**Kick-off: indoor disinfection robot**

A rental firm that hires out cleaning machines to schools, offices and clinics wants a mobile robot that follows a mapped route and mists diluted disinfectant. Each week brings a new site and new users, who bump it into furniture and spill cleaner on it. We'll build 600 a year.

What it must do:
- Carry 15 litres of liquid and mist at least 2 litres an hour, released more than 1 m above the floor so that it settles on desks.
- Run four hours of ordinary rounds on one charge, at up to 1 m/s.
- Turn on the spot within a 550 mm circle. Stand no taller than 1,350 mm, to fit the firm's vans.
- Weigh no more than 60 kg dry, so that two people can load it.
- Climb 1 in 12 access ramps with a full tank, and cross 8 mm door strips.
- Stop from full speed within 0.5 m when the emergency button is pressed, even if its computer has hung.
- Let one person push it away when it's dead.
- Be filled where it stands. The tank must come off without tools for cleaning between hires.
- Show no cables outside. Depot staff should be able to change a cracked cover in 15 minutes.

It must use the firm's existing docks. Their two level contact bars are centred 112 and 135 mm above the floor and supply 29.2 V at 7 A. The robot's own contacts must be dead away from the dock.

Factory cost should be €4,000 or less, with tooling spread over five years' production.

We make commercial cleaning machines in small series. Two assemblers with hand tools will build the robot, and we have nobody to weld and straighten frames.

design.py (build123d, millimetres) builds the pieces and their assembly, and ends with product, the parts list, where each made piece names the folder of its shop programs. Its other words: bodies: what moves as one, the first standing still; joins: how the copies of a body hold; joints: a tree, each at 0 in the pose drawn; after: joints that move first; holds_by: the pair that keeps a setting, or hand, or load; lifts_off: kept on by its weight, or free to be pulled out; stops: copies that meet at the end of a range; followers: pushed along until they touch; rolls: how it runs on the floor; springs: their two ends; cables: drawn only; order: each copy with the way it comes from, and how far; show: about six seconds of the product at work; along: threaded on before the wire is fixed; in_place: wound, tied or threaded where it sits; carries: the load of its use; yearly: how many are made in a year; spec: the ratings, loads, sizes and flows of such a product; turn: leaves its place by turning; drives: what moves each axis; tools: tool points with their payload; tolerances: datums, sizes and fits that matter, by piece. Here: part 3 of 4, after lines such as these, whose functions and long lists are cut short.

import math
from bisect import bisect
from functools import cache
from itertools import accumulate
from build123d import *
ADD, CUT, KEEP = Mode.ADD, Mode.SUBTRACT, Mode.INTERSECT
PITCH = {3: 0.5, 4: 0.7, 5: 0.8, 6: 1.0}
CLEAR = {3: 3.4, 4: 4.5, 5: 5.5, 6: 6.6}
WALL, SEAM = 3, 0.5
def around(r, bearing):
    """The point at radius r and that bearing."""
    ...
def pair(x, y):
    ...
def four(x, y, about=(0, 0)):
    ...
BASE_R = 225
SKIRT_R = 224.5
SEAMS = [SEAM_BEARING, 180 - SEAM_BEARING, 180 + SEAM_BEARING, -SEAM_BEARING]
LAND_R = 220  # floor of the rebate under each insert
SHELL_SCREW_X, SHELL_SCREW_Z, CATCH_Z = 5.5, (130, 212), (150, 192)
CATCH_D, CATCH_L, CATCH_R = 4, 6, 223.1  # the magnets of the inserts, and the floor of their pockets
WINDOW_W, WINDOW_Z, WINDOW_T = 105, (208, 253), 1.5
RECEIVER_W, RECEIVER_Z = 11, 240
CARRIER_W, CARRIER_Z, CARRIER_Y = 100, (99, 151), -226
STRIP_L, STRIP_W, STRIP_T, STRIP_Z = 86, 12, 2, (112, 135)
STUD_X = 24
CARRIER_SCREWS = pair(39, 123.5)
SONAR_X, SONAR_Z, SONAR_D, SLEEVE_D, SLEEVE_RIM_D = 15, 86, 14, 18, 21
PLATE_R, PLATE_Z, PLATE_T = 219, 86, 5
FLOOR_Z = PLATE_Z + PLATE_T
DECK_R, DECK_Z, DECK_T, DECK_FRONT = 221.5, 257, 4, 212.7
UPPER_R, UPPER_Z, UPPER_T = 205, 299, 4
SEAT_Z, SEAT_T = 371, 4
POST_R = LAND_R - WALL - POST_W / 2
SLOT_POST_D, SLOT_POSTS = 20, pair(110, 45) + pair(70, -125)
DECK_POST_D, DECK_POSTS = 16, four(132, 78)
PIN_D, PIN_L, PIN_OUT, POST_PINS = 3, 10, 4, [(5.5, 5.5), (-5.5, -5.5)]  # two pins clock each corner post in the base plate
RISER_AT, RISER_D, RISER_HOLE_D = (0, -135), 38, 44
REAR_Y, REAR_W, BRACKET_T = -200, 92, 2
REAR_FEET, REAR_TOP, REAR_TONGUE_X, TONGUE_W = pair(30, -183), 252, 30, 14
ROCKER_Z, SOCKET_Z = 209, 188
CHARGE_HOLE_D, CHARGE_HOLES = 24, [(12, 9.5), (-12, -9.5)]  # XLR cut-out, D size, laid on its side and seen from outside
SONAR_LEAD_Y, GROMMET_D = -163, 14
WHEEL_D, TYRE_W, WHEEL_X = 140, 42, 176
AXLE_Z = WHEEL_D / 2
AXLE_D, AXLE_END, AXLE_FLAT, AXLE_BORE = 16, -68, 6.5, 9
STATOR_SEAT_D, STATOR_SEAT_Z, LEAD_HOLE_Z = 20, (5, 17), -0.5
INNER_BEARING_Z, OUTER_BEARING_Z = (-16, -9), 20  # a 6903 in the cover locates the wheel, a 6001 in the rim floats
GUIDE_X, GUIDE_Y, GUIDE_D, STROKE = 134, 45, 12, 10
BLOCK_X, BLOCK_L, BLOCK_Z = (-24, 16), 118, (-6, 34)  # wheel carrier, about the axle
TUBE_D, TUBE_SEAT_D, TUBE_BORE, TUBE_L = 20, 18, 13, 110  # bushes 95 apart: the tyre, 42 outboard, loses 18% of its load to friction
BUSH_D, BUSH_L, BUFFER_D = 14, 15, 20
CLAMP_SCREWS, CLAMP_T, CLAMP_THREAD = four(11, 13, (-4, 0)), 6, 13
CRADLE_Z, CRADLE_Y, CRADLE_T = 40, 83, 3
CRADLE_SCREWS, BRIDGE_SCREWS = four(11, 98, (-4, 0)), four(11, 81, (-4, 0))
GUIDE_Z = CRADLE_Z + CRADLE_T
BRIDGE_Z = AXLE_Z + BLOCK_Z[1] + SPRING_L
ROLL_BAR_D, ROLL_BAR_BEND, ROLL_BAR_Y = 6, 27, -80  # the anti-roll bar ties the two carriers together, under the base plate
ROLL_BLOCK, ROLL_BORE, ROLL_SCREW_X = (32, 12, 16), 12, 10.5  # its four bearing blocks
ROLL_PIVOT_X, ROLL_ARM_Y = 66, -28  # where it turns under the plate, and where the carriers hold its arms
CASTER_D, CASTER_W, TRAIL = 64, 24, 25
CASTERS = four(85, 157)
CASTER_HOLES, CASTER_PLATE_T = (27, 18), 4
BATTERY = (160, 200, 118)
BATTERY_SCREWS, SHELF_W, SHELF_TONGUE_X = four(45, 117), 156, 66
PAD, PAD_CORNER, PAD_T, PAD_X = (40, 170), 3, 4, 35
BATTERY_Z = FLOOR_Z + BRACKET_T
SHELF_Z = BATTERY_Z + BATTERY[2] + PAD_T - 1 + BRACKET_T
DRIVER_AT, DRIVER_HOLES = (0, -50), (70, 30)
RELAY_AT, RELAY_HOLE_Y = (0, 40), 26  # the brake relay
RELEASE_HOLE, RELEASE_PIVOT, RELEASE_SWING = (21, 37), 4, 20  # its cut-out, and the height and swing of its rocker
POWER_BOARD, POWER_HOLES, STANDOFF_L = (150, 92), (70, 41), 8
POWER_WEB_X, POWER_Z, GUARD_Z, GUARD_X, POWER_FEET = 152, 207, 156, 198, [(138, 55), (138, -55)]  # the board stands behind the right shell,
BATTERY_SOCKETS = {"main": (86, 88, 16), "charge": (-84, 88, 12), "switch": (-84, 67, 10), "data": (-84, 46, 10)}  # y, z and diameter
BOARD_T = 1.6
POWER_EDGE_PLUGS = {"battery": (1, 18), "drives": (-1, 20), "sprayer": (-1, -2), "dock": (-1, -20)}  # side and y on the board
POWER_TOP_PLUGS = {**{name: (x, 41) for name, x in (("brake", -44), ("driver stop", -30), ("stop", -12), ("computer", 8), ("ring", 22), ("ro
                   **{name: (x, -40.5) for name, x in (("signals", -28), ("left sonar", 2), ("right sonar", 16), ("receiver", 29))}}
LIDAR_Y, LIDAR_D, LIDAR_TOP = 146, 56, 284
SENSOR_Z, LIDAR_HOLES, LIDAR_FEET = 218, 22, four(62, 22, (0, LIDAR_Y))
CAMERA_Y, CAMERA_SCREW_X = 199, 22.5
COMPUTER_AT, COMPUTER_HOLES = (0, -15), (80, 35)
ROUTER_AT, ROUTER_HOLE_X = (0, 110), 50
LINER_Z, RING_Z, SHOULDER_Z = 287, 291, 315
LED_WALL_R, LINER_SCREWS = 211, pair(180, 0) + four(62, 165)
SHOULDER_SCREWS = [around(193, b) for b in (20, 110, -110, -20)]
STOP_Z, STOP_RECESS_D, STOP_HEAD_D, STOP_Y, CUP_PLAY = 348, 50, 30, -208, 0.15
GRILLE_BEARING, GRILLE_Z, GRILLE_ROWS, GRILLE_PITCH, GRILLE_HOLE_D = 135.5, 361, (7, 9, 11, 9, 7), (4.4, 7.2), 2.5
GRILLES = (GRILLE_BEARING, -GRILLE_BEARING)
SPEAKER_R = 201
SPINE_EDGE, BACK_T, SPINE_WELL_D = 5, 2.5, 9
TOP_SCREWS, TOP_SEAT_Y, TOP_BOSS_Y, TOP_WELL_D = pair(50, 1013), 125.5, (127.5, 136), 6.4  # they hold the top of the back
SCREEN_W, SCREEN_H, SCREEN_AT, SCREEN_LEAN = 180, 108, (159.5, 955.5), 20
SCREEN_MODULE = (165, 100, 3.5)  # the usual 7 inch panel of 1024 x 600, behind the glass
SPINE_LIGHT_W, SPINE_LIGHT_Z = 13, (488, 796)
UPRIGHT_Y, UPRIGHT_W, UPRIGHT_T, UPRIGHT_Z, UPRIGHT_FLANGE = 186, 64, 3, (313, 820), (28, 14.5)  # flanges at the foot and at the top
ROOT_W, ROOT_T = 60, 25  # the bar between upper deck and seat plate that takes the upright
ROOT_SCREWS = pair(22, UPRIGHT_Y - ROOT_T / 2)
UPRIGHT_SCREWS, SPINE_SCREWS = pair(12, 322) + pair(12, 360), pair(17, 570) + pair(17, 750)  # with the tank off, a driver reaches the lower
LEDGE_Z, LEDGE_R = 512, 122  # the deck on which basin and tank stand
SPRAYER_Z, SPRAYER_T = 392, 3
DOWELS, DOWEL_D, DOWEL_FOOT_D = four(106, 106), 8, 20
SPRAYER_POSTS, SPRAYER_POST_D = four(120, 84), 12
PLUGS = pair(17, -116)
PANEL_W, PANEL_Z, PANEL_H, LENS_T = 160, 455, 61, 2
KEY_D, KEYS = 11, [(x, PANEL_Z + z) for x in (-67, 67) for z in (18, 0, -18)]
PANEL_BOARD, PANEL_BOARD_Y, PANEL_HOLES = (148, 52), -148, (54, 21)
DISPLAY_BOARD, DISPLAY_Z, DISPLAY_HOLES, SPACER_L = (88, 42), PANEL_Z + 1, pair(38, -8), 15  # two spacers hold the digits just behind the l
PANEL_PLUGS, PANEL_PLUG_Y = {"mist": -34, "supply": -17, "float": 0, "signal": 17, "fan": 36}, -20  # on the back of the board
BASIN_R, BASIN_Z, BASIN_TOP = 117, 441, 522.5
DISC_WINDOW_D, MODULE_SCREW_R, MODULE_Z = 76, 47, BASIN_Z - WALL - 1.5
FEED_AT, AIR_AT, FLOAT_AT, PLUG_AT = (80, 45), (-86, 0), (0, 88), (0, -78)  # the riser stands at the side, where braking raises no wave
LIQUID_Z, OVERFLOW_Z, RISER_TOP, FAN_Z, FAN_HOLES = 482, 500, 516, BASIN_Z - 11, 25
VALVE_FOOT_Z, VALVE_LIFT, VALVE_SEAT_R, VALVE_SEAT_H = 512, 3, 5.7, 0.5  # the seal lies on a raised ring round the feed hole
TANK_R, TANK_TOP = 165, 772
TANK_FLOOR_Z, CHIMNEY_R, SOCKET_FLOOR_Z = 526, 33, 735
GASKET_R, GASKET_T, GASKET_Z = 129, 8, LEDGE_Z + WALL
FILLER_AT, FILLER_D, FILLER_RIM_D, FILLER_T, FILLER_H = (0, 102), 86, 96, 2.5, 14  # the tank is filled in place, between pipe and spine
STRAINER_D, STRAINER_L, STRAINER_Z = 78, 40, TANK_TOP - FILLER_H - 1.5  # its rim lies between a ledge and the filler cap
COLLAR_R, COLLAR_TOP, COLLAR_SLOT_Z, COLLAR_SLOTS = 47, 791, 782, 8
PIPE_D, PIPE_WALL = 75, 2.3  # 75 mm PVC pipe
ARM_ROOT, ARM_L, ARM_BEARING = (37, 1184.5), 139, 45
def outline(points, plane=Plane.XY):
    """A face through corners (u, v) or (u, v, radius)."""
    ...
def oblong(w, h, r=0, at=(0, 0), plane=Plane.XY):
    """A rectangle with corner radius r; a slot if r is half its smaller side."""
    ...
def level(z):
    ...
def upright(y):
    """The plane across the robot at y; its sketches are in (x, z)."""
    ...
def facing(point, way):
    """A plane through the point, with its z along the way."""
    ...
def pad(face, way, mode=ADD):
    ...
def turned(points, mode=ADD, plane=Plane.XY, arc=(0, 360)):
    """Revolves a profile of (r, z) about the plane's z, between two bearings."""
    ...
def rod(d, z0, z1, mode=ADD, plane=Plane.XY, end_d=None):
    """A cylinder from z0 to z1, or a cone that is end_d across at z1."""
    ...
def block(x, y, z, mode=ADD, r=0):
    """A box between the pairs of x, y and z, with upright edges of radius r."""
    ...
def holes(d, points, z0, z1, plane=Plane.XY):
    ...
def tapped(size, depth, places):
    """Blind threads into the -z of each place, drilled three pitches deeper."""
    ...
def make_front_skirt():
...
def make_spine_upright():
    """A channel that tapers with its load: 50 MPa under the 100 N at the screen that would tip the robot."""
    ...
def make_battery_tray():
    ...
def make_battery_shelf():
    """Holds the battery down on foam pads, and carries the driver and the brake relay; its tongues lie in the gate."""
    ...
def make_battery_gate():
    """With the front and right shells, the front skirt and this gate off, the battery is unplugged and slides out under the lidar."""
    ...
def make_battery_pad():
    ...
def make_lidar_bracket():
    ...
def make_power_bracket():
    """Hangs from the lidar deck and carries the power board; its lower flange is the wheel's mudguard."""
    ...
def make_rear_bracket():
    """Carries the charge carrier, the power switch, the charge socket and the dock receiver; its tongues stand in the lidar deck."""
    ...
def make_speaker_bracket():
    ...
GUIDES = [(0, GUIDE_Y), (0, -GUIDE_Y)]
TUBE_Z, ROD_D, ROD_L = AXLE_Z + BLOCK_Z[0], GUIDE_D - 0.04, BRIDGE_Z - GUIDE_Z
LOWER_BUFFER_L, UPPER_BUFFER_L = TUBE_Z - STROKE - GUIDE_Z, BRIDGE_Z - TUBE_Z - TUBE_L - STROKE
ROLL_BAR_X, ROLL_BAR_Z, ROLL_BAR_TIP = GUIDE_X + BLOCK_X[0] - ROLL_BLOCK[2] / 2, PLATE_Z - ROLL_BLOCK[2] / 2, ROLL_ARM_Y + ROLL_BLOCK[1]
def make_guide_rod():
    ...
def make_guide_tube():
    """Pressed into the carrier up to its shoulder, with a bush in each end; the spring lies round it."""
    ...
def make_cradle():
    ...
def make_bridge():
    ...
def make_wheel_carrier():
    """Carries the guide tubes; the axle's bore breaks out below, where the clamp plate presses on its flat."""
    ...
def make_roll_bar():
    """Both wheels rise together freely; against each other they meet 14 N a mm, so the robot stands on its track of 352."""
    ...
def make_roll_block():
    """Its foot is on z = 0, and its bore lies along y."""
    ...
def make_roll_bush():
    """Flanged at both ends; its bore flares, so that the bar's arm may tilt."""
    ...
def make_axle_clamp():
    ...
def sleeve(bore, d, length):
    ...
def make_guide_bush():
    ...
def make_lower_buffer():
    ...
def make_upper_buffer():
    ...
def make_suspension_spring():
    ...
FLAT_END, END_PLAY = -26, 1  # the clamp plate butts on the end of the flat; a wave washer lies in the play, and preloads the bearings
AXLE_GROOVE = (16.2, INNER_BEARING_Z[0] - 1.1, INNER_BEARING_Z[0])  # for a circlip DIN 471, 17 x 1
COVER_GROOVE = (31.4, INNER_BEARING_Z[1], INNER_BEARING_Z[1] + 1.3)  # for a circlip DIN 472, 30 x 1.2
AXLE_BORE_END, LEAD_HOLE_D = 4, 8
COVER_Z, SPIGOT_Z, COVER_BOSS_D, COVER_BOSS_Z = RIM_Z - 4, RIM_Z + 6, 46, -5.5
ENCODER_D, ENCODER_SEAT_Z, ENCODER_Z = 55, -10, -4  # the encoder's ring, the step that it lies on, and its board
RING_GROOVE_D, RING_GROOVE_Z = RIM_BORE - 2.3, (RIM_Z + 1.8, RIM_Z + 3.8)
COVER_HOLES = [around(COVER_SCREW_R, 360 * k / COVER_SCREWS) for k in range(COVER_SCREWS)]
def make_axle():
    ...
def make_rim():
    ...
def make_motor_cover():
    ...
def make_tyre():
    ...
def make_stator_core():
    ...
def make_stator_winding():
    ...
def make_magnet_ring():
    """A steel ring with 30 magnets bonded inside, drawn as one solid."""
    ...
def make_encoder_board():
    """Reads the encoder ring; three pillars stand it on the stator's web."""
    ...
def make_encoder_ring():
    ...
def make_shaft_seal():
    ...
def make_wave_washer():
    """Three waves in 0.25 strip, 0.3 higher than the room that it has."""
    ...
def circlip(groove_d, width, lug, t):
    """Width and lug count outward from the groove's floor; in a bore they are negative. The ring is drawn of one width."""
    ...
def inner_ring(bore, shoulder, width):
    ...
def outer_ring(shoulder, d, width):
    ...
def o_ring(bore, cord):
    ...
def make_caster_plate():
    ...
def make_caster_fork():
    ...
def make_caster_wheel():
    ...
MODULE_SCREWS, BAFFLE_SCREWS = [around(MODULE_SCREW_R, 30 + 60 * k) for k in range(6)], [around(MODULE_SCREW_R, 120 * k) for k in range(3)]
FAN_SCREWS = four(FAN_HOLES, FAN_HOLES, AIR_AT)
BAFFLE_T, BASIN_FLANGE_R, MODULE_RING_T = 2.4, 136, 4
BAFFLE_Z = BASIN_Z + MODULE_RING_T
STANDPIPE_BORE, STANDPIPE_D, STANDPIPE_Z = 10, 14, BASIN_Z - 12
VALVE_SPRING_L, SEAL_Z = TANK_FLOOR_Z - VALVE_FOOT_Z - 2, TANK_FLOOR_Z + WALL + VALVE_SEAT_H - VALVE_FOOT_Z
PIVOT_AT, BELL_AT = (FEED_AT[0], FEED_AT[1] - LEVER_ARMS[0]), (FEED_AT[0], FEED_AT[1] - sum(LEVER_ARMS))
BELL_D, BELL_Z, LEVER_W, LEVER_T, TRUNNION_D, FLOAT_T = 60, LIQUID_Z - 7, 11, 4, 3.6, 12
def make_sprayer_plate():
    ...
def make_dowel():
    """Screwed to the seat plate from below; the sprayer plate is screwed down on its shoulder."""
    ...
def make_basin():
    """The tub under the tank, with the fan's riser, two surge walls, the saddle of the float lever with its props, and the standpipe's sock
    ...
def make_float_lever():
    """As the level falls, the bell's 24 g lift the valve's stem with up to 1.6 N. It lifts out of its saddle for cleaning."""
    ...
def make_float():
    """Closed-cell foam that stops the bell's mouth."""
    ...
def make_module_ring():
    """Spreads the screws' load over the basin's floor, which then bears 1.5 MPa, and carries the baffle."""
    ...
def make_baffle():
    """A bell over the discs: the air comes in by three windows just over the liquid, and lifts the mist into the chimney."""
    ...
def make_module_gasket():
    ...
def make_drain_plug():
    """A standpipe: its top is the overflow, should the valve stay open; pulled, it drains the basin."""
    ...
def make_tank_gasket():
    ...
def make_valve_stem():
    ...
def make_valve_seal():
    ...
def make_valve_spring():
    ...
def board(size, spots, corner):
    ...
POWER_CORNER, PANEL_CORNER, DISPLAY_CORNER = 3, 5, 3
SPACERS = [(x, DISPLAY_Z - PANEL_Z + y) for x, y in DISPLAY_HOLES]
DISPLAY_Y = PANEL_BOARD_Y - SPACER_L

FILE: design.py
def make_power_board():
    return board(POWER_BOARD, four(*POWER_HOLES), POWER_CORNER)


def make_atomizer_board():
    return board(PANEL_BOARD, four(*PANEL_HOLES) + SPACERS, PANEL_CORNER)


def make_display_board():
    return board(DISPLAY_BOARD, DISPLAY_HOLES, DISPLAY_CORNER)


# ---------------------------------------------------------------- bought units

def make_battery():
    w, length, h = BATTERY
    with BuildPart() as part:
        block((-w / 2, w / 2), (-length / 2, length / 2), (0, h))
        fillet(part.edges(), 4)
        for y, z, d in BATTERY_SOCKETS.values():
            rod(d, w / 2, w / 2 + 6, plane=facing((0, y, z), (1, 0, 0)))
    return part.part


def make_motor_driver():
    with BuildPart() as part:
        block((-75, 75), (-46, 46), (0, 4), r=3)
        block((-56, 56), (-44, 44), (4, 26), r=2)
        with PolarLocations(0, 2):
            block((56, 64), (-24, 24), (6, 18))
        block((15, 40), (-50, -44), (10, 20))
        holes(CLEAR[4], four(*DRIVER_HOLES), 0, 4)
    return part.part


def make_brake_relay():
    with BuildPart() as part:
        block((-15, 15), (-33, 33), (0, 4), r=3)
        block((-21, 21), (-18, 18), (0, 28), r=2)
        block((-27, 27), (-14, 14), (6, 18))
        holes(CLEAR[4], [(0, RELAY_HOLE_Y), (0, -RELAY_HOLE_Y)], 0, 4)
    return part.part


def make_computer():
    with BuildPart() as part:
        block((-87, 87), (-45, 45), (0, 2), r=3)
        block((-73, 73), (-55, 55), (0, 30), r=3)
        with GridLocations(8, 0, 18, 1):
            block((-1, 1), (-53, 53), (30, 42))
        with Locations(*[(x, -55) for x in range(-60, 61, 15)], *[(x, 58) for x in range(-60, 61, 30)]):
            block((-5.5, 5.5), (-3, 0), (9, 21))
        holes(CLEAR[4], four(*COMPUTER_HOLES), 0, 2)
    return part.part


def make_router():
    with BuildPart() as part:
        block((-57, 57), (-10, 10), (0, 2), r=3)
        block((-43, 43), (-26, 26), (0, 24), r=2)
        with Locations(*pair(32, 16)):
            turned([(0, 24), (4.5, 24), (3.5, 62, 2), (0, 62)])
        holes(CLEAR[4], pair(ROUTER_HOLE_X, 0), 0, 2)
    return part.part


def make_lidar():
    top = LIDAR_TOP - SENSOR_Z
    with BuildPart() as part:
        block((-29, 29), (-29, 29), (0, 36), r=6)
        turned([(0, 36), (LIDAR_D / 2, 36), (LIDAR_D / 2, 47), (LIDAR_D / 2 - 1.5, 48), (LIDAR_D / 2 - 3, top, 2), (0, top)])
        rod(12, 29, 35, plane=facing((0, 0, 30), (0, -1, 0)))
        tapped(3, 8, [facing((x, y, 0), (0, 0, -1)) for x, y in four(LIDAR_HOLES, LIDAR_HOLES)])
    return part.part


def make_depth_camera():
    with BuildPart() as part:
        pad(oblong(84, 25, 8, (0, 12.5), upright(-12)), (0, 24, 0))
        holes(9, [(x, 14) for x in (-25, 0, 25)], -1, 1, upright(12))
        tapped(3, 7, [facing((x, 0, 0), (0, 0, -1)) for x in (-CAMERA_SCREW_X, CAMERA_SCREW_X)])
    return part.part


def make_dock_receiver():
    with BuildPart() as part:
        block((-16, 16), (-7, 7), (0, 10), r=2)
        block((-RECEIVER_W / 2, RECEIVER_W / 2), (-RECEIVER_W / 2, RECEIVER_W / 2), (10, BASE_R + REAR_Y), r=1)
        tapped(3, 7, [facing((x, 0, 0), (0, 0, -1)) for x, _ in RECEIVER_SCREWS])
    return part.part


def make_sonar():
    with BuildPart() as part:
        rod(SONAR_D, -15, 1)
        chamfer(part.edges().sort_by(Axis.Z)[-1], 0.5)
    return part.part


def make_sonar_sleeve():
    with BuildPart() as part:
        turned([(SONAR_D / 2 - 0.2, -12), (SLEEVE_D / 2 - 0.6, -12), (SLEEVE_D / 2 + 0.15, -10), (SLEEVE_D / 2 + 0.15, 0), (SLEEVE_RIM_D / 2, 0), (SLEEVE_RIM_D / 2, 1.8, 1), (SONAR_D / 2 - 0.2, 1.8)])
    return part.part


def make_power_switch():
    with BuildPart() as part:
        block((-9.5, 9.5), (-6.35, 6.35), (-11, 0))
        block((-3.9, 3.9), (-2.4, 2.4), (-17.1, -11))
        block((-10.5, 10.5), (-7.5, 7.5), (0, 2))
        pad(outline([(-8.3, 2), (8.3, 2), (8.3, 5.1), (0, 3.1), (-8.3, 3.1)], upright(5)), (0, -10, 0))
    return part.part


def make_release_switch():
    """Four poles, one in each of two phases of either motor; it snaps into the lidar deck, whose face is at z = 0."""
    w, length = (size / 2 - 0.1 for size in RELEASE_HOLE)
    with BuildPart() as part:
        block((-w, w), (-length, length), (-20, 0))
        block((-w - 2, w + 2), (-length - 2, length + 2), (0, 6), r=2)
        with PolarLocations(0, 2):
            pad(outline([(length, -DECK_T - 8), (length + 0.7, -DECK_T), (length, -DECK_T)], strip_plane(-5)), (10, 0, 0))
        block((-w + 2, w - 2), (-length + 3, length - 3), (-36, -20))
        block((-9.2, 9.2), (-17.5, 17.5), (RELEASE_PIVOT - 3, 6), CUT)
        rod(2.6, -w - 1, w + 1, CUT, facing((0, 0, RELEASE_PIVOT), (1, 0, 0)))
    return part.part


def make_release_rocker():
    """About its pivot; one half of its underside lies down in each position."""
    swing = math.radians(RELEASE_SWING)
    foot = [(-15, -3), (3 * math.tan(swing / 2), -3, 3), (15 * math.cos(swing) + 3 * math.sin(swing), 15 * math.sin(swing) - 3 * math.cos(swing))]
    with BuildPart() as part:
        pad(outline([*foot, (12.5, 9.5, 1), (-1, 5, 20), (-15, 4.5, 1)], strip_plane(-9)), (18, 0, 0))
        rod(2.4, -11, 11, plane=Plane.YZ)
    return part.part


def make_charge_socket():
    """Three-pin XLR socket without a latch: the charger's plug is pushed in and pulled out by its body, which stands out of the hatch."""
    with BuildPart() as part:
        block((-15.5, 15.5), (-13, 13), (0, 2.2), r=3)
        rod(CHARGE_HOLE_D - 0.4, -22, 0)
        add(sleeve(15.8, 19.2, 16).moved(Pos(0, 0, -13.8)), mode=CUT)
        holes(2.4, [around(4, b) for b in (0, 90, 180)], -10, 2.2)
        holes(3.2, CHARGE_HOLES, 0, 2.2)
    return part.part


LUG_T, LUG_L = 0.8, 17


def make_strip_lug():
    with BuildPart() as part:
        block((-3.5, 9), (-3.5, 3.5), (0, LUG_T), r=3)
        rod(4.6, 6, LUG_L, plane=facing((0, 0, 2.1), (1, 0, 0)))
        holes(3.2, [(0, 0)], 0, LUG_T)
    return part.part


def make_socket():
    """GX16 panel socket with its key; the panel's face is at z = 0."""
    with BuildPart() as part:
        turned([(0, -14), (6, -14), (6, -11), (8, -11), (8, 0), (9.5, 0), (9.5, 2), (7.5, 2), (7.5, 7), (6, 7), (6, -2), (0, -2)])
        block((4.5, 6.2), (-1, 1), (-2, 6))
    return part.part


def make_plug():
    with BuildPart() as part:
        turned([(0, -1.9), (5.95, -1.9), (5.95, 7), (7.55, 7), (7.55, 2.2), (9.2, 2.2), (9.2, 11), (7.5, 11), (7.5, 25), (5, 29), (0, 29)])
        block((4.4, 6.2), (-1.1, 1.1), (-2, 6.5), CUT)
    return part.part


STOP_TRAVEL = 4


def make_stop_switch():
    """Its contacts end in a keyed four-pin socket."""
    with BuildPart() as part:
        turned([(0, -38), (10.5, -38), (10.5, -14), (11, -14), (11, 0), (14, 0), (14, 4), (7.05, 4), (7.05, -8), (0, -8)])
        pad(stop_plug_section(0.1), (0, 0, -8), CUT)
    return part.part


def stop_plug_section(play):
    half = 4.8 + play
    return outline([(-half, -half), (half, -half), (half, half - 2), (half - 2, half), (-half, half)], level(-30))


def make_stop_plug():
    with BuildPart() as part:
        pad(stop_plug_section(0), (0, 0, -14))
    return part.part


def make_stop_button():
    with BuildPart() as part:
        turned([(0, -3), (7, -3), (7, 4 + STOP_TRAVEL), (STOP_HEAD_D / 2, 4 + STOP_TRAVEL), (STOP_HEAD_D / 2, 15.5, 2.5), (0, 17)])
    return part.part


def make_speaker():
    with BuildPart() as part:
        turned([(0, 0), (16, 0), (16, 10), (20, 12), (20, 16), (18, 16), (6, 12), (0, 13.5)])
        tapped(3, 7, [facing((x, 0, 0), (0, 0, -1)) for x, _ in SPEAKER_SCREWS])
    return part.part


def make_touchscreen():
    """Cover glass, panel, carrier board and computer."""
    w, h, t = SCREEN_MODULE
    with BuildPart() as part:
        block((-SCREEN_W / 2, SCREEN_W / 2), (-SCREEN_H / 2, SCREEN_H / 2), (0, 1.8), r=6)
        block((-w / 2, w / 2), (-h / 2, h / 2), (-t, 0))
        block((-80, 80), (-42, 42), (-8, -t), r=3)
        block((-60, 60), (-36, 32), (-22, -8), r=3)
    return part.part


def make_ring_led_strip():
    r = lambda z: LED_WALL_R - 0.25 * (z - LINER_Z - WALL) / 21
    with BuildPart() as part:
        turned([(r(298), 298), (r(298) + 2, 298), (r(308) + 2, 308), (r(308), 308)], arc=(-3, 355))
    return part.part


def make_spine_led_strip():
    with BuildPart() as part:
        block((-5, 5), (0, 0.6), SPINE_LIGHT_Z)
        with Locations(*[(0, 0, z) for z in range(SPINE_LIGHT_Z[0] + 10, SPINE_LIGHT_Z[1], 18)]):
            block((-2.5, 2.5), (0.6, 2.2), (-2.5, 2.5))
    return part.part

def make_mist_module():
    with BuildPart() as part:
        turned([(0, -30), (48, -30), (48, -16), (53, -16), (53, 0), (0, 0)])
        with GridLocations(9, 0, 9, 1):
            block((-2.5, 2.5), (-50, 50), (-30, -18), CUT)
        with PolarLocations(24, 6):
            rod(23, 0, 4)
            rod(17, 2.5, 4, CUT)
        tapped(4, 9, [facing((x, y, 0), (0, 0, 1)) for x, y in MODULE_SCREWS])
    return part.part


def make_fan():
    with BuildPart() as part:
        block((-30, 30), (-30, 30), (-25, 0), r=4)
        rod(56, -22, -2, CUT)
        rod(52, -25, 0, CUT)
        rod(26, -23, 0)
        with PolarLocations(0, 3):
            block((0, 28), (-1.5, 1.5), (-3, 0))
        with PolarLocations(0, 7):
            pad(outline([(-6, -21), (-5, -21), (6, -6), (5, -6)], strip_plane(10)), (15, 0, 0))
        holes(4.3, four(FAN_HOLES, FAN_HOLES), -25, 0)
    return part.part


def make_float_switch():
    """The lower float stops the mist when the basin runs low; the upper one reports a valve that does not shut."""
    with BuildPart() as part:
        turned([(0, -13), (5, -13), (5, 0), (9.5, 0), (9.5, 4), (4, 4), (4, 64), (0, 64)])
        for z, stop in ((18, 37), (41, 62)):
            turned([(0, z), (12, z, 2), (12, z + 17, 2), (0, z + 17)])
            rod(14, stop, stop + 2)
    return part.part


def make_grommet():
    r = GROMMET_D / 2
    with BuildPart() as part:
        turned([(r - 1.9, -1.5), (r + 1.2, -1.5), (r + 1.2, 0), (r, 0), (r, PLATE_T), (r + 1.2, PLATE_T), (r + 0.4, PLATE_T + 1.5), (r - 1.9, PLATE_T + 1.5)])
    return part.part


# ---------------------------------------------------------------- standard fasteners

def screw(d, length, head, socket):
    """Origin under the head, the shank toward -z; head: its profile from the rim up."""
    with BuildPart() as part:
        turned([(0, -length), (0.38 * d, -length), (d / 2, 0.12 * d - length), (d / 2, 0), (head[0][0], 0), *head, (0, head[-1][1])])
        with BuildSketch(level(head[-1][1])):
            RegularPolygon(socket / 2, 6, major_radius=False)
        extrude(amount=-0.55 * head[-1][1], mode=CUT)
    return part.part


@cache
def button_screw(d, length):
    across, high, socket = {3: (5.7, 1.65, 2), 4: (7.6, 2.2, 2.5), 5: (9.5, 2.75, 3), 6: (10.5, 3.3, 4)}[d]
    return screw(d, length, [(across / 2, 0.15 * high), (0.45 * across, 0.4 * high), (0.25 * across, high)], socket)


@cache
def flanged_screw(length):
    return screw(5, length, [(5.9, 0.9), (4.4, 1), (2.4, 2.75)], 3)


def make_pin():
    with BuildPart() as part:
        rod(PIN_D, 0, PIN_L)
        chamfer(part.edges().filter_by(GeomType.CIRCLE), 0.3)
    return part.part


@cache
def tapping_screw(d, length):
    with BuildPart() as part:
        turned([(0, -length), (0.1 * d, -length), (d / 2, 0.8 * d - length), (d / 2, 0), (0.95 * d, 0), (0.95 * d, 0.48 * d), (0.63 * d, 0.83 * d), (0, 0.83 * d)])
        with PolarLocations(0, 2, angular_range=180):
            block((-0.45 * d, 0.45 * d), (-0.1 * d, 0.1 * d), (0.4 * d, d), CUT)
    return part.part


@cache
def nut(d, flats, high):
    with BuildPart() as part:
        with BuildSketch():
            RegularPolygon(flats / 2, 6, major_radius=False)
            Circle(d / 2, mode=CUT)
        extrude(amount=high)
    return part.part


def stud(d, length):
    with BuildPart() as part:
        rod(d, 0, length)
    return part.part


# ---------------------------------------------------------------- places

UP, DOWN, AHEAD, BEHIND, RIGHT, LEFT = (0, 0, 1), (0, 0, -1), (0, 1, 0), (0, -1, 0), (1, 0, 0), (-1, 0, 0)
SIDES = [Rot(0, 0, 0), Rot(0, 0, 180)]  # right, left
WHEELS = [side * Location(Plane(origin=(WHEEL_X, 0, AXLE_Z), x_dir=AHEAD, z_dir=RIGHT)) for side in SIDES]
GUIDE_LINES = [side * Pos(GUIDE_X, 0, 0) for side in SIDES]
RODS = [line * Pos(guide) for line in GUIDE_LINES for guide in GUIDES]
ROLL_PIVOTS = [Location(Plane(origin=(s * ROLL_PIVOT_X, ROLL_BAR_Y, PLATE_Z), x_dir=AHEAD, z_dir=DOWN)) for s in (1, -1)]
ROLL_BLOCKS = [Location(Plane(origin=(s * (GUIDE_X + BLOCK_X[0]), ROLL_ARM_Y, ROLL_BAR_Z), x_dir=UP, z_dir=(-s, 0, 0))) for s in (1, -1)] + ROLL_PIVOTS
CASTER_PLACES = [Location((x, y, 0), (0, 0, 180 * (y < 0))) for x, y in CASTERS]
ARMS = [Rot(0, 0, ARM_BEARING + 90 * k) for k in range(4)]
SONARS = [upright(-SKIRT_R + 0.2).location * Pos(p) for p in pair(SONAR_X, SONAR_Z)]
DISPLAY_SCREWS = [(x, DISPLAY_Z + y) for x, y in DISPLAY_HOLES]
STUDS = [p for z in STRIP_Z for p in pair(STUD_X, z)]
STOP = STOP_PLANE.location * Pos(0, 0, -STOP_Y)
SPEAKERS = [Rot(0, 0, bearing) for bearing in GRILLES]
DECK_TOP, UPPER_TOP, SEAT_TOP, SPRAYER_TOP = DECK_Z + DECK_T, UPPER_Z + UPPER_T, SEAT_Z + SEAT_T, SPRAYER_Z + SPRAYER_T
CLAMP_Z = AXLE_Z - AXLE_FLAT - CLAMP_T
SPRING_Z = AXLE_Z + BLOCK_Z[1]
POWER = Plane(origin=(POWER_WEB_X + STANDOFF_L, 0, POWER_Z), x_dir=AHEAD, z_dir=RIGHT)
LUGS, LUG_Y = STUDS[1::2], CARRIER_Y + WALL + 2.4  # each lug lies between two nuts, so that no plastic is in the joint
PORT_Z, DRIVER_Z, LOW_LANE, HIGH_LANE = UPPER_TOP + 15, SHELF_Z + 12, DECK_Z - 11.5, DECK_Z - 6.5  # heights of ports and cable runs
RELEASE_LANE = DRIVER_Z + 7
LOOP_Z, HOUSING_LANE = 338, 416  # loops of 200 or more let shoulder, sprayer plate and basin be plugged in before they are lowered
HANDS = {1: "right", 2: "left"}


def from_above(points, z):
    return [Pos(x, y, z) for x, y in points]


def from_below(points, z):
    return [Location((x, y, z), (180, 0, 0)) for x, y in points]


def from_behind(points, y):
    return [upright(y).location * Pos(p) for p in points]


def from_ahead(points, y):
    return [place * Rot(180, 0, 0) for place in from_behind(points, y)]


if __name__ == "__main__":
    m3x6, m3x8, m4x6, m4x8, m4x16, m5x8, m5x10, m5x16, m6x16 = (button_screw(*size) for size in ((3, 6), (3, 8), (4, 6), (4, 8), (4, 16), (5, 8), (5, 10), (5, 16), (6, 16)))

    def copies(piece, places):
        return [place * piece for place in places]

    def in_wheels(piece, z=0):
        return copies(piece, [wheel * Pos(0, 0, z) for wheel in WHEELS])

    def on_rods(piece, *heights):
        return copies(piece, [place * Pos(0, 0, z) for place in RODS for z in heights])

    assembly = Compound(children=[
        Location() * make_base_plate(),  # Base plate-1
        Location() * make_front_skirt(),  # Front skirt-1
        Location() * make_rear_skirt(),  # Rear skirt-1
        *copies(m4x8, from_below(SKIRT_SCREWS, PLATE_Z - WALL)),  # Skirt screw
        *copies(make_caster_plate(), CASTER_PLACES),  # Caster plate
        *copies(make_caster_fork(), CASTER_PLACES),  # Caster fork
        *copies(make_caster_wheel(), [place * Location((0, TRAIL, CASTER_D / 2), (0, 90, 0)) for place in CASTER_PLACES]),  # Caster wheel
        *copies(m5x10, from_below(CASTER_SCREWS, PLATE_Z - CASTER_PLATE_T)),  # Caster screw, thread lock
        *copies(make_corner_post(), [Rot(0, 0, b) * Pos(0, -POST_R, FLOOR_Z) for b in SEAMS]),  # Corner post
        *copies(make_pin(), from_above(CORNER_PINS, FLOOR_Z - PIN_OUT)),  # Corner post pin
        *copies(m6x16, from_below(CORNER_POSTS, PLATE_Z) + from_above(CORNER_POSTS, DECK_TOP)),  # Corner post screw, thread lock
        *copies(make_cradle(), GUIDE_LINES),  # Cradle
        *copies(m5x8, from_below(both_sides(CRADLE_SCREWS), PLATE_Z - CRADLE_T)),  # Cradle screw, thread lock
        *copies(make_bridge(), GUIDE_LINES),  # Bridge
        *copies(m5x8, from_above(both_sides(BRIDGE_SCREWS), FLOOR_Z + CRADLE_T)),  # Bridge screw, thread lock
        *on_rods(make_guide_rod(), GUIDE_Z),  # Guide rod
        *copies(flanged_screw(12), from_below(both_sides(GUIDES), CRADLE_Z) + from_above(both_sides(GUIDES), BRIDGE_Z + CRADLE_T)),  # Guide rod screw, thread lock
        *on_rods(make_lower_buffer(), GUIDE_Z),  # Lower buffer
        *on_rods(make_upper_buffer(), BRIDGE_Z - UPPER_BUFFER_L),  # Upper buffer
        *on_rods(make_suspension_spring(), SPRING_Z),  # Suspension spring
        *copies(make_wheel_carrier(), [line * Pos(0, 0, AXLE_Z) for line in GUIDE_LINES]),  # Wheel carrier
        *on_rods(make_guide_tube(), TUBE_Z),  # Guide tube
        *on_rods(make_guide_bush(), TUBE_Z, TUBE_Z + TUBE_L - BUSH_L),  # Guide bush
        *copies(make_axle_clamp(), [line * Pos(0, 0, CLAMP_Z) for line in GUIDE_LINES]),  # Axle clamp
        *copies(m5x16, from_below(both_sides(CLAMP_SCREWS), CLAMP_Z)),  # Axle clamp screw, thread lock
        Location() * make_roll_bar(),  # Anti-roll bar-1
        *copies(make_roll_block(), ROLL_BLOCKS),  # Bar block
        *copies(make_roll_bush(), [place * Location((0, 0, ROLL_BLOCK[2] / 2), (90, 0, 0)) for place in ROLL_BLOCKS]),  # Bar bush
        *copies(button_screw(4, 20), [place * hole for place in ROLL_BLOCKS for hole in from_above(pair(ROLL_SCREW_X, 0), ROLL_BLOCK[2])]),  # Bar block screw, thread lock
        *in_wheels(make_axle()),  # Axle
        *copies(sleeve(LEAD_HOLE_D - 0.6, LEAD_HOLE_D, 7), [wheel * Location(facing((0, -AXLE_BORE / 2, LEAD_HOLE_Z), (0, -1, 0))) for wheel in WHEELS]),  # Lead bush
        *in_wheels(make_stator_core()),  # Stator core
        *in_wheels(make_stator_winding()),  # Stator winding
        *in_wheels(make_encoder_board()),  # Encoder board
        *in_wheels(make_encoder_ring(), ENCODER_SEAT_Z),  # Encoder ring
        *in_wheels(make_magnet_ring()),  # Rotor magnet ring
        *in_wheels(make_rim()),  # Rim
        *in_wheels(make_tyre()),  # Tyre
        *in_wheels(make_motor_cover()),  # Motor cover
        *copies(m3x8, [wheel * place for wheel in WHEELS for place in from_below(COVER_HOLES, COVER_Z)]),  # Motor cover screw, thread lock
        *in_wheels(o_ring(101.5, 1.5), sum(RING_GROOVE_Z) / 2),  # Cover O-ring
        *in_wheels(make_shaft_seal(), COVER_Z + 0.3),  # Shaft seal
        *in_wheels(inner_ring(17, 21.2, 7), INNER_BEARING_Z[0]),  # Cover bearing inner ring
        *in_wheels(outer_ring(21.2, 30, 7), INNER_BEARING_Z[0]),  # Cover bearing outer ring
        *in_wheels(circlip(AXLE_GROOVE[0], 2.3, 3.8, 1), INNER_BEARING_Z[0] - 1),  # Axle circlip
        *in_wheels(circlip(COVER_GROOVE[0], -3, -4.8, 1.2), INNER_BEARING_Z[1]),  # Cover circlip
        *in_wheels(inner_ring(12, 17.1, 8), OUTER_BEARING_Z),  # Rim bearing inner ring
        *in_wheels(outer_ring(17.1, 28, 8), OUTER_BEARING_Z),  # Rim bearing outer ring
        *in_wheels(make_wave_washer(), OUTER_BEARING_Z - END_PLAY / 2),  # Wave washer
        Location() * make_battery_tray(),  # Battery tray-1
        Pos(0, 0, BATTERY_Z) * make_battery(),  # Battery-1
        *copies(make_battery_pad(), from_above(pair(PAD_X, 0), SHELF_Z - BRACKET_T - PAD_T)),  # Battery pad
        Location() * make_battery_shelf(),  # Battery shelf-1
        Location() * make_battery_gate(),  # Battery gate-1
        *copies(m5x10, from_above(BATTERY_SCREWS, BATTERY_Z + BRACKET_T)),  # Battery screw, thread lock
        Pos(*DRIVER_AT, SHELF_Z) * make_motor_driver(),  # Motor driver-1
        *copies(stud(4, 12), from_above(DRIVER_SCREWS, SHELF_Z - BRACKET_T)),  # Driver stud
        *copies(nut(4, 7, 5), from_above(DRIVER_SCREWS, SHELF_Z + 4)),  # Driver lock nut
        Pos(*RELAY_AT, SHELF_Z) * make_brake_relay(),  # Brake relay-1
        *copies(stud(4, 12), from_above(RELAY_SCREWS, SHELF_Z - BRACKET_T)),  # Relay stud
        *copies(nut(4, 7, 5), from_above(RELAY_SCREWS, SHELF_Z + 4)),  # Relay lock nut
        Location() * make_power_bracket(),  # Power bracket-1
        *copies(m4x6, from_below(POWER_FEET, DECK_Z - BRACKET_T)),  # Power bracket screw, thread lock
        *copies(sleeve(3, 4.2, STANDOFF_L), [POWER.location * place for place in from_above(four(*POWER_HOLES), -STANDOFF_L)]),  # Standoff
        POWER.location * make_power_board(),  # Power board-1
        *copies(m3x6, [POWER.location * place for place in from_above(four(*POWER_HOLES), BOARD_T)]),  # Power board screw
        Location() * make_rear_bracket(),  # Rear bracket-1
        *copies(m5x8, from_above(REAR_FEET, FLOOR_Z + BRACKET_T)),  # Rear bracket screw, thread lock
        Location() * make_charge_carrier(),  # Charge carrier-1
        *copies(tapping_screw(3.5, 13), from_ahead(CARRIER_SCREWS, REAR_Y + BRACKET_T)),  # Carrier screw
        *copies(make_charge_strip(), from_behind([(0, z) for z in STRIP_Z], CARRIER_Y)),  # Charge strip
        *copies(stud(3, 12), from_ahead(STUDS, CARRIER_Y - STRIP_T)),  # Strip stud
        *copies(nut(3, 5.5, 2.4), from_ahead(STUDS, CARRIER_Y + WALL) + from_ahead(LUGS, LUG_Y + LUG_T)),  # Strip nut
        *copies(make_strip_lug(), from_ahead(LUGS, LUG_Y)),  # Strip lug
        *copies(make_power_switch(), from_behind([(0, ROCKER_Z)], REAR_Y)),  # Power switch
        *copies(make_charge_socket(), from_behind([(0, SOCKET_Z)], REAR_Y)),  # Charge socket
        *copies(m3x6, from_behind(CHARGE_SCREWS, REAR_Y - 2.2)),  # Charge socket screw
        *copies(make_socket(), from_below(PLUGS[1:], SPRAYER_Z)),  # Power socket
        *copies(make_socket(), from_below(PLUGS[:1], SPRAYER_Z)),  # Signal socket
        *copies(nut(16, 19, 3), from_above(PLUGS, SPRAYER_TOP)),  # Socket nut
        *copies(make_plug(), from_below(PLUGS[1:], SPRAYER_Z)),  # Power plug
        *copies(make_plug(), from_below(PLUGS[:1], SPRAYER_Z)),  # Signal plug
        *copies(make_dock_receiver(), from_behind([(0, RECEIVER_Z)], REAR_Y)),  # Dock receiver
        *copies(m3x6, from_ahead(RECEIVER_SCREWS, REAR_Y + BRACKET_T)),  # Receiver screw
        *copies(make_grommet(), from_above(GROMMETS, PLATE_Z)),  # Grommet
        *copies(make_sonar_sleeve(), SONARS),  # Sensor sleeve
        *copies(make_sonar(), SONARS),  # Ultrasonic sensor
        Location() * make_lidar_deck(),  # Lidar deck-1
        RELEASE * make_release_switch(),  # Brake release switch-1
        RELEASE * Pos(0, 0, RELEASE_PIVOT) * make_release_rocker(),  # Brake release rocker-1
        Location() * make_lidar_bracket(),  # Lidar bracket-1
        *copies(m4x6, from_below(LIDAR_FEET, DECK_Z - BRACKET_T)),  # Lidar bracket screw, thread lock
        Pos(0, LIDAR_Y, SENSOR_Z) * make_lidar(),  # Lidar-1
        Pos(0, CAMERA_Y, SENSOR_Z) * make_depth_camera(),  # Depth camera-1
        *copies(m3x6, from_below(LIDAR_SCREWS + CAMERA_SCREWS, SENSOR_Z - BRACKET_T)),  # Sensor screw
        *copies(make_slot_post(), from_above(SLOT_POSTS, DECK_TOP)),  # Slot post
        *copies(m6x16, from_below(SLOT_POSTS, DECK_Z) + from_above(SLOT_POSTS, UPPER_TOP)),  # Slot post screw, thread lock
        Location() * make_slot_liner(),  # Slot liner-1
        *copies(tapping_screw(3.5, 13), from_above(LINER_SCREWS, UPPER_TOP)),  # Liner screw
        Location() * make_ring_led_strip(),  # Ring LED strip-1
        Location() * make_light_ring(),  # Light ring-1
        Location() * make_upper_deck(),  # Upper deck-1
        Pos(*COMPUTER_AT, UPPER_TOP) * make_computer(),  # Computer-1
        Pos(*ROUTER_AT, UPPER_TOP) * make_router(),  # Router-1
        *copies(m4x6, from_above(COMPUTER_SCREWS + ROUTER_SCREWS, UPPER_TOP + 2)),  # Computer screw
        *copies(make_speaker_bracket(), SPEAKERS),  # Speaker bracket
        *copies(m4x6, [speaker * place for speaker in SPEAKERS for place in from_above(SPEAKER_FEET, UPPER_TOP + BRACKET_T)]),  # Speaker bracket screw
        *copies(make_speaker(), [speaker * upright(-SPEAKER_R).location * Pos(0, GRILLE_Z) for speaker in SPEAKERS]),  # Speaker
        *copies(m3x6, [speaker * place for speaker in SPEAKERS for place in from_ahead(SPEAKER_SCREWS, BRACKET_T - SPEAKER_R)]),  # Speaker screw
        *copies(make_deck_post(), from_above(DECK_POSTS, UPPER_TOP)),  # Deck post
        *copies(m6x16, from_below(DECK_POSTS, UPPER_Z) + from_above(DECK_POSTS, SEAT_TOP)),  # Deck post screw, thread lock
        Location() * make_seat_plate(),  # Seat plate-1
        Rot(0, 0, 180) * make_front_shell(),  # Front shell-1
        Rot(0, 0, 180) * FACET.offset(-WINDOW_T).location * make_camera_window(),  # Camera window-1
        Location() * make_rear_shell(),  # Rear shell-1
        Location() * make_socket_cover(),  # Socket cover-1
        *copies(make_side_shell(), [Rot(0, 0, 90), Rot(0, 0, -90)]),  # Side shell
        *copies(m3x8, [Rot(0, 0, b) * place for b in SEAMS for z in SHELL_SCREW_Z for place in from_behind(pair(SHELL_SCREW_X, z), -LAND_R)]),  # Shell screw
        *copies(make_side_insert(), [Rot(0, 0, b) for b in SEAMS]),  # Side insert
        *copies(stud(CATCH_D, CATCH_L), [Rot(0, 0, b) * place for b in SEAMS for place in from_ahead(CATCHES, -CATCH_R)]),  # Insert magnet
        Location() * make_shoulder(),  # Shoulder-1
        *copies(m4x8, from_above(SHOULDER_SCREWS, SEAT_TOP + WALL)),  # Shoulder screw
        Location() * make_stop_cup(),  # Stop cup-1
        STOP * make_stop_switch(),  # Emergency stop switch-1
        STOP * make_stop_button(),  # Emergency stop button-1
        STOP * Pos(0, 0, -7.5) * nut(22, 26, 5),  # Stop switch nut-1
        STOP * make_stop_plug(),  # Stop plug-1
        Location() * make_spine_upright(),  # Spine upright-1
        Pos(0, UPRIGHT_Y - ROOT_T / 2, UPPER_TOP) * make_spine_root(),  # Spine root-1
        *copies(m6x16, from_below(ROOT_SCREWS, UPPER_Z) + from_above(ROOT_SCREWS, SEAT_TOP)),  # Root screw, thread lock
        *copies(m6x16, from_ahead(UPRIGHT_SCREWS, UPRIGHT_Y + UPRIGHT_T)),  # Upright screw, thread lock
        Pos(0, UPRIGHT_Y + UPRIGHT_T, 0) * make_spine_led_strip(),  # Spine LED strip-1
        Location() * make_spine_shell(),  # Spine shell-1
        Location() * make_light_guide(),  # Light guide-1
        SCREEN.offset(-SCREEN_SINK).location * make_touchscreen(),  # Touchscreen-1
        Location() * make_spine_back(),  # Spine back-1
        *copies(tapping_screw(3.5, 19), from_behind(SPINE_SCREWS, UPRIGHT_Y - BACK_T)),  # Spine screw
        Location() * make_back_seal(),  # Back seal-1
        *copies(tapping_screw(2.9, 9.5), from_behind(TOP_SCREWS, TOP_SEAT_Y)),  # Spine top screw
        Location() * make_sprayer_plate(),  # Sprayer plate-1
        *copies(make_dowel(), from_above(DOWELS, SEAT_TOP)),  # Sprayer dowel
        *copies(m5x10, from_below(DOWELS, SEAT_Z)),  # Dowel screw
        *copies(flanged_screw(12), from_above(DOWELS, SPRAYER_TOP)),  # Sprayer screw
        *copies(make_sprayer_post(), from_above(SPRAYER_POSTS, SPRAYER_TOP)),  # Sprayer post
        *copies(m5x10, from_below(SPRAYER_POSTS, SPRAYER_Z)),  # Sprayer post screw
        Location() * make_basin(),  # Basin-1
        Location() * make_baffle(),  # Baffle-1
        Pos(0, 0, MODULE_Z - 0.25) * make_module_gasket(),  # Module gasket-1
        Pos(0, 0, MODULE_Z) * make_mist_module(),  # Mist module-1
        Pos(0, 0, BASIN_Z) * make_module_ring(),  # Module ring-1
        *copies(m4x16, from_above(MODULE_SCREWS, BAFFLE_Z)),  # Module screw
        *copies(m4x6, from_above(BAFFLE_SCREWS, BAFFLE_Z + BAFFLE_T)),  # Baffle screw
        Location() * make_float_lever(),  # Float lever-1
        Pos(*BELL_AT, BELL_Z) * make_float(),  # Float-1
        Pos(*AIR_AT, FAN_Z) * make_fan(),  # Fan-1
        *copies(tapping_screw(3.5, 32), from_below(FAN_SCREWS, FAN_Z - 25)),  # Fan screw
        Pos(*FLOAT_AT, BASIN_Z + 1.2) * make_float_switch(),  # Float switch-1
        Pos(*FLOAT_AT, BASIN_Z) * sleeve(10, 18, 1.5),  # Float switch seal-1
        Pos(*FLOAT_AT, BASIN_Z - WALL - 5) * nut(10, 16, 5),  # Float switch nut-1
        Pos(*PLUG_AT, STANDPIPE_Z) * make_drain_plug(),  # Drain plug-1
        Location() * make_atomizer_housing(),  # Atomizer housing-1
        *copies(flanged_screw(16), from_above(SPRAYER_POSTS, LEDGE_Z + WALL)),  # Housing screw
        Location() * make_panel_lens(),  # Panel lens-1
        *copies(make_panel_key(), [place * Rot(0, 0, 180 * (x < 0)) for (x, _), place in zip(KEYS, from_behind(KEYS, KEY_Y))]),  # Panel key
        upright(PANEL_BOARD_Y + BOARD_T).location * Pos(0, PANEL_Z) * make_atomizer_board(),  # Atomizer board-1
        *copies(tapping_screw(2.9, 9.5), from_ahead(four(*PANEL_HOLES, (0, PANEL_Z)), PANEL_BOARD_Y + BOARD_T)),  # Atomizer board screw
        upright(DISPLAY_Y).location * Pos(0, DISPLAY_Z) * make_display_board(),  # Display board-1
        *copies(nut(3, 5.5, SPACER_L), from_behind(DISPLAY_SCREWS, PANEL_BOARD_Y)),  # Display spacer
        *copies(m3x6, from_ahead(DISPLAY_SCREWS, PANEL_BOARD_Y + BOARD_T) + from_behind(DISPLAY_SCREWS, DISPLAY_Y - BOARD_T)),  # Display screw
        Location() * make_tank_floor(),  # Tank floor-1
        Location() * make_tank_shell(),  # Tank shell-1
        Pos(0, 0, GASKET_Z) * make_tank_gasket(),  # Tank gasket-1
        *copies(make_tank_stud(), from_above(LOCKS, LOCK_Z)),  # Tank stud
        *copies(tapping_screw(3.5, 19), from_below(LOCKS, LOCK_Z + LOCK_PROFILE[-1][1])),  # Tank stud screw
        Pos(*FILLER_AT, STRAINER_Z) * make_strainer(),  # Strainer-1
        Pos(FILLER_AT) * make_filler_cap(),  # Filler cap-1
        Pos(*FEED_AT, VALVE_FOOT_Z) * make_valve_stem(),  # Valve stem-1

        Pos(*FEED_AT, VALVE_FOOT_Z + SEAL_Z) * make_valve_seal(),  # Valve seal-1
        Pos(*FEED_AT, VALVE_FOOT_Z + 2) * make_valve_spring(),  # Valve spring-1
        Location((0, 0, TANK_TOP), (0, 0, 180 / COLLAR_SLOTS)) * make_collar(),  # Collar-1
        Pos(0, 0, TANK_TOP - 2) * o_ring(PIPE_D - 0.5, 2.5),  # Pipe O-ring-1
        Pos(0, 0, SOCKET_FLOOR_Z) * make_mist_pipe(),  # Mist pipe-1
        ARMS[0] * make_head_hub(),  # Head hub-1
        *copies(make_mist_arm(), [arm * ARM.location for arm in ARMS]),  # Mist arm
        ARMS[0] * make_head_cap(),  # Head cap-1
    ])


# ---------------------------------------------------------------- product

def n(piece, *numbers):
    """Copies of a piece by their numbers."""
    return [f"{piece}-{k}" for k in numbers or (1,)]


def run(piece, first, last):
    return n(piece, *range(first, last + 1))


def made(name, material, finish, **more):
    return {name: {"folder": name.lower().replace(" ", "_").replace("-", "_"), "material": material, "finish": finish, **more}}


def bought(name, what, finish=None, grams=None, **more):
    return {name: {"bought": what, **({"finish": finish} if finish else {}), **({"grams": grams} if grams else {}), **more}}


def screws(what, names, **more):
    return {name: {"bought": what, **more} for name in names}


def thread(d, start, end, male=False, pitch=None):
    return {"male": male, "d": d, "pitch": pitch or PITCH[d], "from": start, "to": end}


def put(copies, way=None, travel=30):
    return {"put": copies, **({"from": list(way), "travel": travel} if way else {})}


def group(name, steps, way, travel):
    return [{"group": name, "steps": steps}, put(["@" + name], way, travel)]


def set_down(name, steps, lift, **more):
    """A group that comes in from the rear, under the spine's overhang, and is lowered by lift."""
    return [{"group": name, "steps": steps}, {"put": ["@" + name], "path": [[0, 0, lift], [0, -400, 0]], **more}]


def outward(bearing):
    return (*around(1, bearing), 0)


def hub_motor_steps(k):
    """Builds hub motor k and clamps it in its carrier."""
    out, back = (RIGHT, LEFT)[k - 1], (LEFT, RIGHT)[k - 1]
    bearing = lambda name: n(name + " bearing inner ring", k) + n(name + " bearing outer ring", k)
    return [put(n("Axle", k)), put(n("Lead bush", k), DOWN, 10), put(n("Stator core", k) + n("Stator winding", k) + n("Encoder board", k), out, 45), put(n("Wave washer", k), out, 15),
            *group(f"cover {k}", [put(n("Motor cover", k)), put(bearing("Cover"), out, 15), put(n("Cover circlip", k), out, 10), put(n("Encoder ring", k), out, 10),
                                  put(n("Cover O-ring", k), out, 15)], back, 70),
            put(n("Axle circlip", k), back, 60), put(n("Shaft seal", k), back, 60),
            *group(f"rim {k}", [put(n("Rim", k)), put(n("Tyre", k), out, 60), put(bearing("Rim"), back, 50), put(n("Rotor magnet ring", k), back, 40)], out, 60),
            put(run("Motor cover screw, thread lock", 6 * k - 5, 6 * k), back, 15),
            *group(f"carrier {k}", [put(n("Wheel carrier", k)), put(n("Guide tube", 2 * k - 1, 2 * k), UP, 45), put(n("Guide bush", 4 * k - 3, 4 * k - 1), DOWN, 20), put(n("Guide bush", 4 * k - 2, 4 * k), UP, 20)], back, 50),
            put(n("Axle clamp", k), DOWN, 10), put(run("Axle clamp screw, thread lock", 4 * k - 3, 4 * k), DOWN, 20),
            *group(f"bar block {k}", [put(n("Bar block", k)), put(n("Bar bush", k), BEHIND, 20)], back, 20), put(n("Bar block screw, thread lock", 2 * k - 1, 2 * k), back, 25)]


def lay(body, d, corners):
    """Points and headings along a run through corners, each rounded to three diameters."""
    corners = [Vector(c) for c in corners]
    ways = [(b - a).normalized() for a, b in zip(corners, corners[1:])]
    spots = [(corners[0], ways[0])]
    for corner, before, after in zip(corners[1:], ways, ways[1:]):
        reach = 3.2 * d * math.tan(math.radians(before.get_angle(after)) / 2)
        spots += [(corner - before * reach, before), (corner + after * reach, after)]
    spots.append((corners[-1], ways[-1]))
    return [[body, [round(v, 2) for v in p], [round(v, 3) for v in way]] for (p, way), last in zip(spots, [None, *spots]) if not last or (p - last[0]).length > 0.5]


def cable(d, *corners, finish="black rubber", then=()):
    """A cable on the frame; then: the body and the corners with which it goes on after a free loop."""
    return {"d": d, "finish": finish, "through": lay("frame", d, corners) + (lay(then[0], d, then[1]) if then else [])}


def battery_socket(name, out=0):
    y, z, _ = BATTERY_SOCKETS[name]
    return BATTERY[0] / 2 + 6 + out, y, BATTERY_Z + z


def edge_plug(name, out, beside=0):
    """From a plug in the edge of the power board straight out."""
    side, y = POWER_EDGE_PLUGS[name]
    return [tuple(POWER.from_local_coords((side * (POWER_BOARD[0] / 2 + reach), y + beside, BOARD_T + 4))) for reach in (0, out)]


def top_plug(name, height, side=-1):
    """From a plug on the power board's face out to that height, and along the board to beyond its rear (-1) or front (1) end."""
    x, y = POWER_TOP_PLUGS[name]
    return [tuple(POWER.from_local_coords(p)) for p in ((x, y, BOARD_T + 7), (x, y, height), (side * (POWER_BOARD[0] / 2 + 13), y, height))]


def riser(x, y, low, high):
    return (RISER_AT[0] + x, RISER_AT[1] + y, low), (RISER_AT[0] + x, RISER_AT[1] + y, high)


def computer_port(x, side):
    """Into a port on the computer's front (1) or back (-1)."""
    return (x, COMPUTER_AT[1] + side * 74, PORT_Z), (x, COMPUTER_AT[1] + side * 58, PORT_Z)


def panel_plug(name, y):
    """From a plug on the back of the atomizer board forward to y."""
    return (PANEL_PLUGS[name], PANEL_BOARD_Y + BOARD_T + 7, PANEL_Z + PANEL_PLUG_Y), (PANEL_PLUGS[name], y, PANEL_Z + PANEL_PLUG_Y)


def up_the_spine(x):
    """From partway up the spine to the underside of the screen's computer."""
    return (x, UPRIGHT_Y + 9, 700), (x, UPRIGHT_Y, 835), tuple(SCREEN.from_local_coords((-x, -36, -16)))


def motor_cable(k, d, corners, offset, reach, end, finish):
    """Along corners at the driver's height, then down to hub motor k, into its axle from reach away, and out of the lead hole."""
    s, wheel = (1, -1)[k - 1], Plane(WHEELS[k - 1])
    inside = [tuple(wheel.from_local_coords(p)) for p in ((s * offset, 1.5, AXLE_END - reach), (s * offset, 1.5, LEAD_HOLE_Z + d / 4), (s * offset, *end))]
    loop = (inside[0][0], inside[0][1] + 3.5 * d, inside[0][2])
    return cable(d, *corners, (*corners[-1][:2], AXLE_Z + 55), finish=finish, then=(f"{HANDS[k]} carrier", [loop, *inside]))


def over_the_shelf(*corners, z=DRIVER_Z):
    return [(x, y, z) for x, y in corners]


def from_release(x, y, z=DRIVER_Z):
    """From a socket in the inner end of the brake release switch, and forward along the left side at x."""
    start = Plane(RELEASE * Pos(y, RELEASE_HOLE[1] / 2 - 3, z - DECK_TOP))
    return tuple(start.origin), tuple(start.origin + start.y_dir * 16), (x, -80, z)


def housing_loop(*corners):
    return [(x, y, HOUSING_LANE) for x, y in corners]


# Rails
#   battery bus  25.6 V from the pack (terminal fuse 40 A, BMS woken by the power switch), XT60 to the power board; the BMS reports current and charge to the computer
#   drives       25.6 V, 13 A rated and 30 A peak: fuse F1, stop relays K4 and K1 in series, XT60 to the motor driver; K4 closes first, on 10 ohms that K1 then bridges
#   sprayer      25.6 V, 5 A: fuse F2 and stop relay K2, XT30 and a GX16 plug to the atomizer board
#   computer     25.6 V, 1 A: fuse F3, which also feeds the converters and the coils
#   12 V         2 A from converter U1: screen and spine light, router, light ring, lidar
#   5 V          1 A from converter U2: ultrasonic sensors, dock receiver
#   dock         29.2 V, 7 A from the strips: ideal diode Q4, relay K3 and fuse F4; the pack can't feed the strips, and the computer senses their side of the diode
# Drives and inputs
#   hub motors   a channel each of the motor driver, by a phase cable through the brake relay and the release switch, and an encoder cable; the servo holds, there is no friction brake
#   brake relay  its coil is in series with the driver's brake contact and the timer of K4, so it lifts only while the driver is enabled and holds the wheels;
#                otherwise it takes the motors off the driver and shorts their windings, which keep the full robot under 0.1 m/s on a 1 in 12 ramp; it parks on the level
#   release      the rocker in the lidar slot opens the motors' leads: the robot is then wheeled with 15 N, and its driver faults until the rocker is set back
#   stop button  one closed contact feeds the driver's stop input, which brakes at 1.2 m/s2 (0.85 s from top speed) without the computer, and holds K1;
#                the other feeds K2, which cuts the sprayer at once, and holds K4 and the brake relay; a timer in each channel drops its relays after 1 to 2 s;
#                the computer stays on, finds a welded contact by the drives' rail, and enables the driver again only when told to
#   sensors      lidar on Ethernet and camera on USB to the computer; ultrasonic sensors and dock receiver through the power board's signal cable
#   speakers     left and right, on the computer's audio outputs
#   atomizer     its board switches the mist module (Q1) and the fan (Q2), reads both levels of the float switch, feeds the display board with 5 V and data,
#                and talks to the computer through the second GX16 plug
CABLES = [
    cable(7, battery_socket("main"), battery_socket("main", 14), *edge_plug("battery", 29)[::-1], finish="red rubber"),
    cable(7, *edge_plug("drives", 24), (122, -99, DRIVER_Z), (92, -67, DRIVER_Z), (64, -67, DRIVER_Z), finish="red rubber"),
    *[cable(4, (s * 64, -44, DRIVER_Z), (s * 80, -44, DRIVER_Z), (s * 80, RELAY_AT[1] - 7, DRIVER_Z), (s * 27, RELAY_AT[1] - 7, DRIVER_Z)) for s in (1, -1)],
    cable(4, *from_release(-104, 3, RELEASE_LANE), *over_the_shelf((-104, RELAY_AT[1] + 7), (-60, RELAY_AT[1] + 7), z=RELEASE_LANE), *over_the_shelf((-42, RELAY_AT[1] + 7), (-27, RELAY_AT[1] + 7))),
    cable(4, *from_release(-120, -3, RELEASE_LANE), *over_the_shelf((-120, 82), (48, 82), z=RELEASE_LANE), *over_the_shelf((48, RELAY_AT[1] + 7), (27, RELAY_AT[1] + 7))),
    motor_cable(1, 4, [*from_release(-128, -3), *over_the_shelf((-128, 90), (96, 90), (96, RELAY_AT[1] + 7))], 1.3, 14, (-29, 0.5), "black rubber"),
    motor_cable(2, 4, [*from_release(-112, 3), *over_the_shelf((-112, 0), (-96, 25), (-96, RELAY_AT[1] + 7))], 1.3, 14, (-29, 0.5), "black rubber"),
    *[motor_cable(k, 2.5, over_the_shelf((s * 64, -53), (s * 89, -53), (s * 89, 36)), -2.2, 18.5, (-24, ENCODER_Z + BOARD_T + 1.3), "grey rubber") for k, s in zip(HANDS, (1, -1))],
    cable(3, *top_plug("brake", 24), (102, -88, HIGH_LANE), (102, 8, 237), (14, 8, 237), (14, RELAY_AT[1] - 18, 237), finish="yellow rubber"),
    cable(3, *top_plug("driver stop", 27), (34, -116, DRIVER_Z + 3), (34, DRIVER_AT[1] - 50, DRIVER_Z + 3), finish="yellow rubber"),
    *[cable(3.5, (x + LUG_L, LUG_Y + 2.1, z), (8, LUG_Y + 2.1, z), (8, -172, z), (116, -110, 184 + side), *edge_plug("dock", 19, side)[::-1], finish=colour)
      for (x, z), side, colour in zip(LUGS, (-2.5, 2.5), ("black rubber", "red rubber"))],
    cable(5, (0, REAR_Y + 22, SOCKET_Z), (0, -162, SOCKET_Z), (106, -130, SOCKET_Z), battery_socket("charge", 20), battery_socket("charge")),
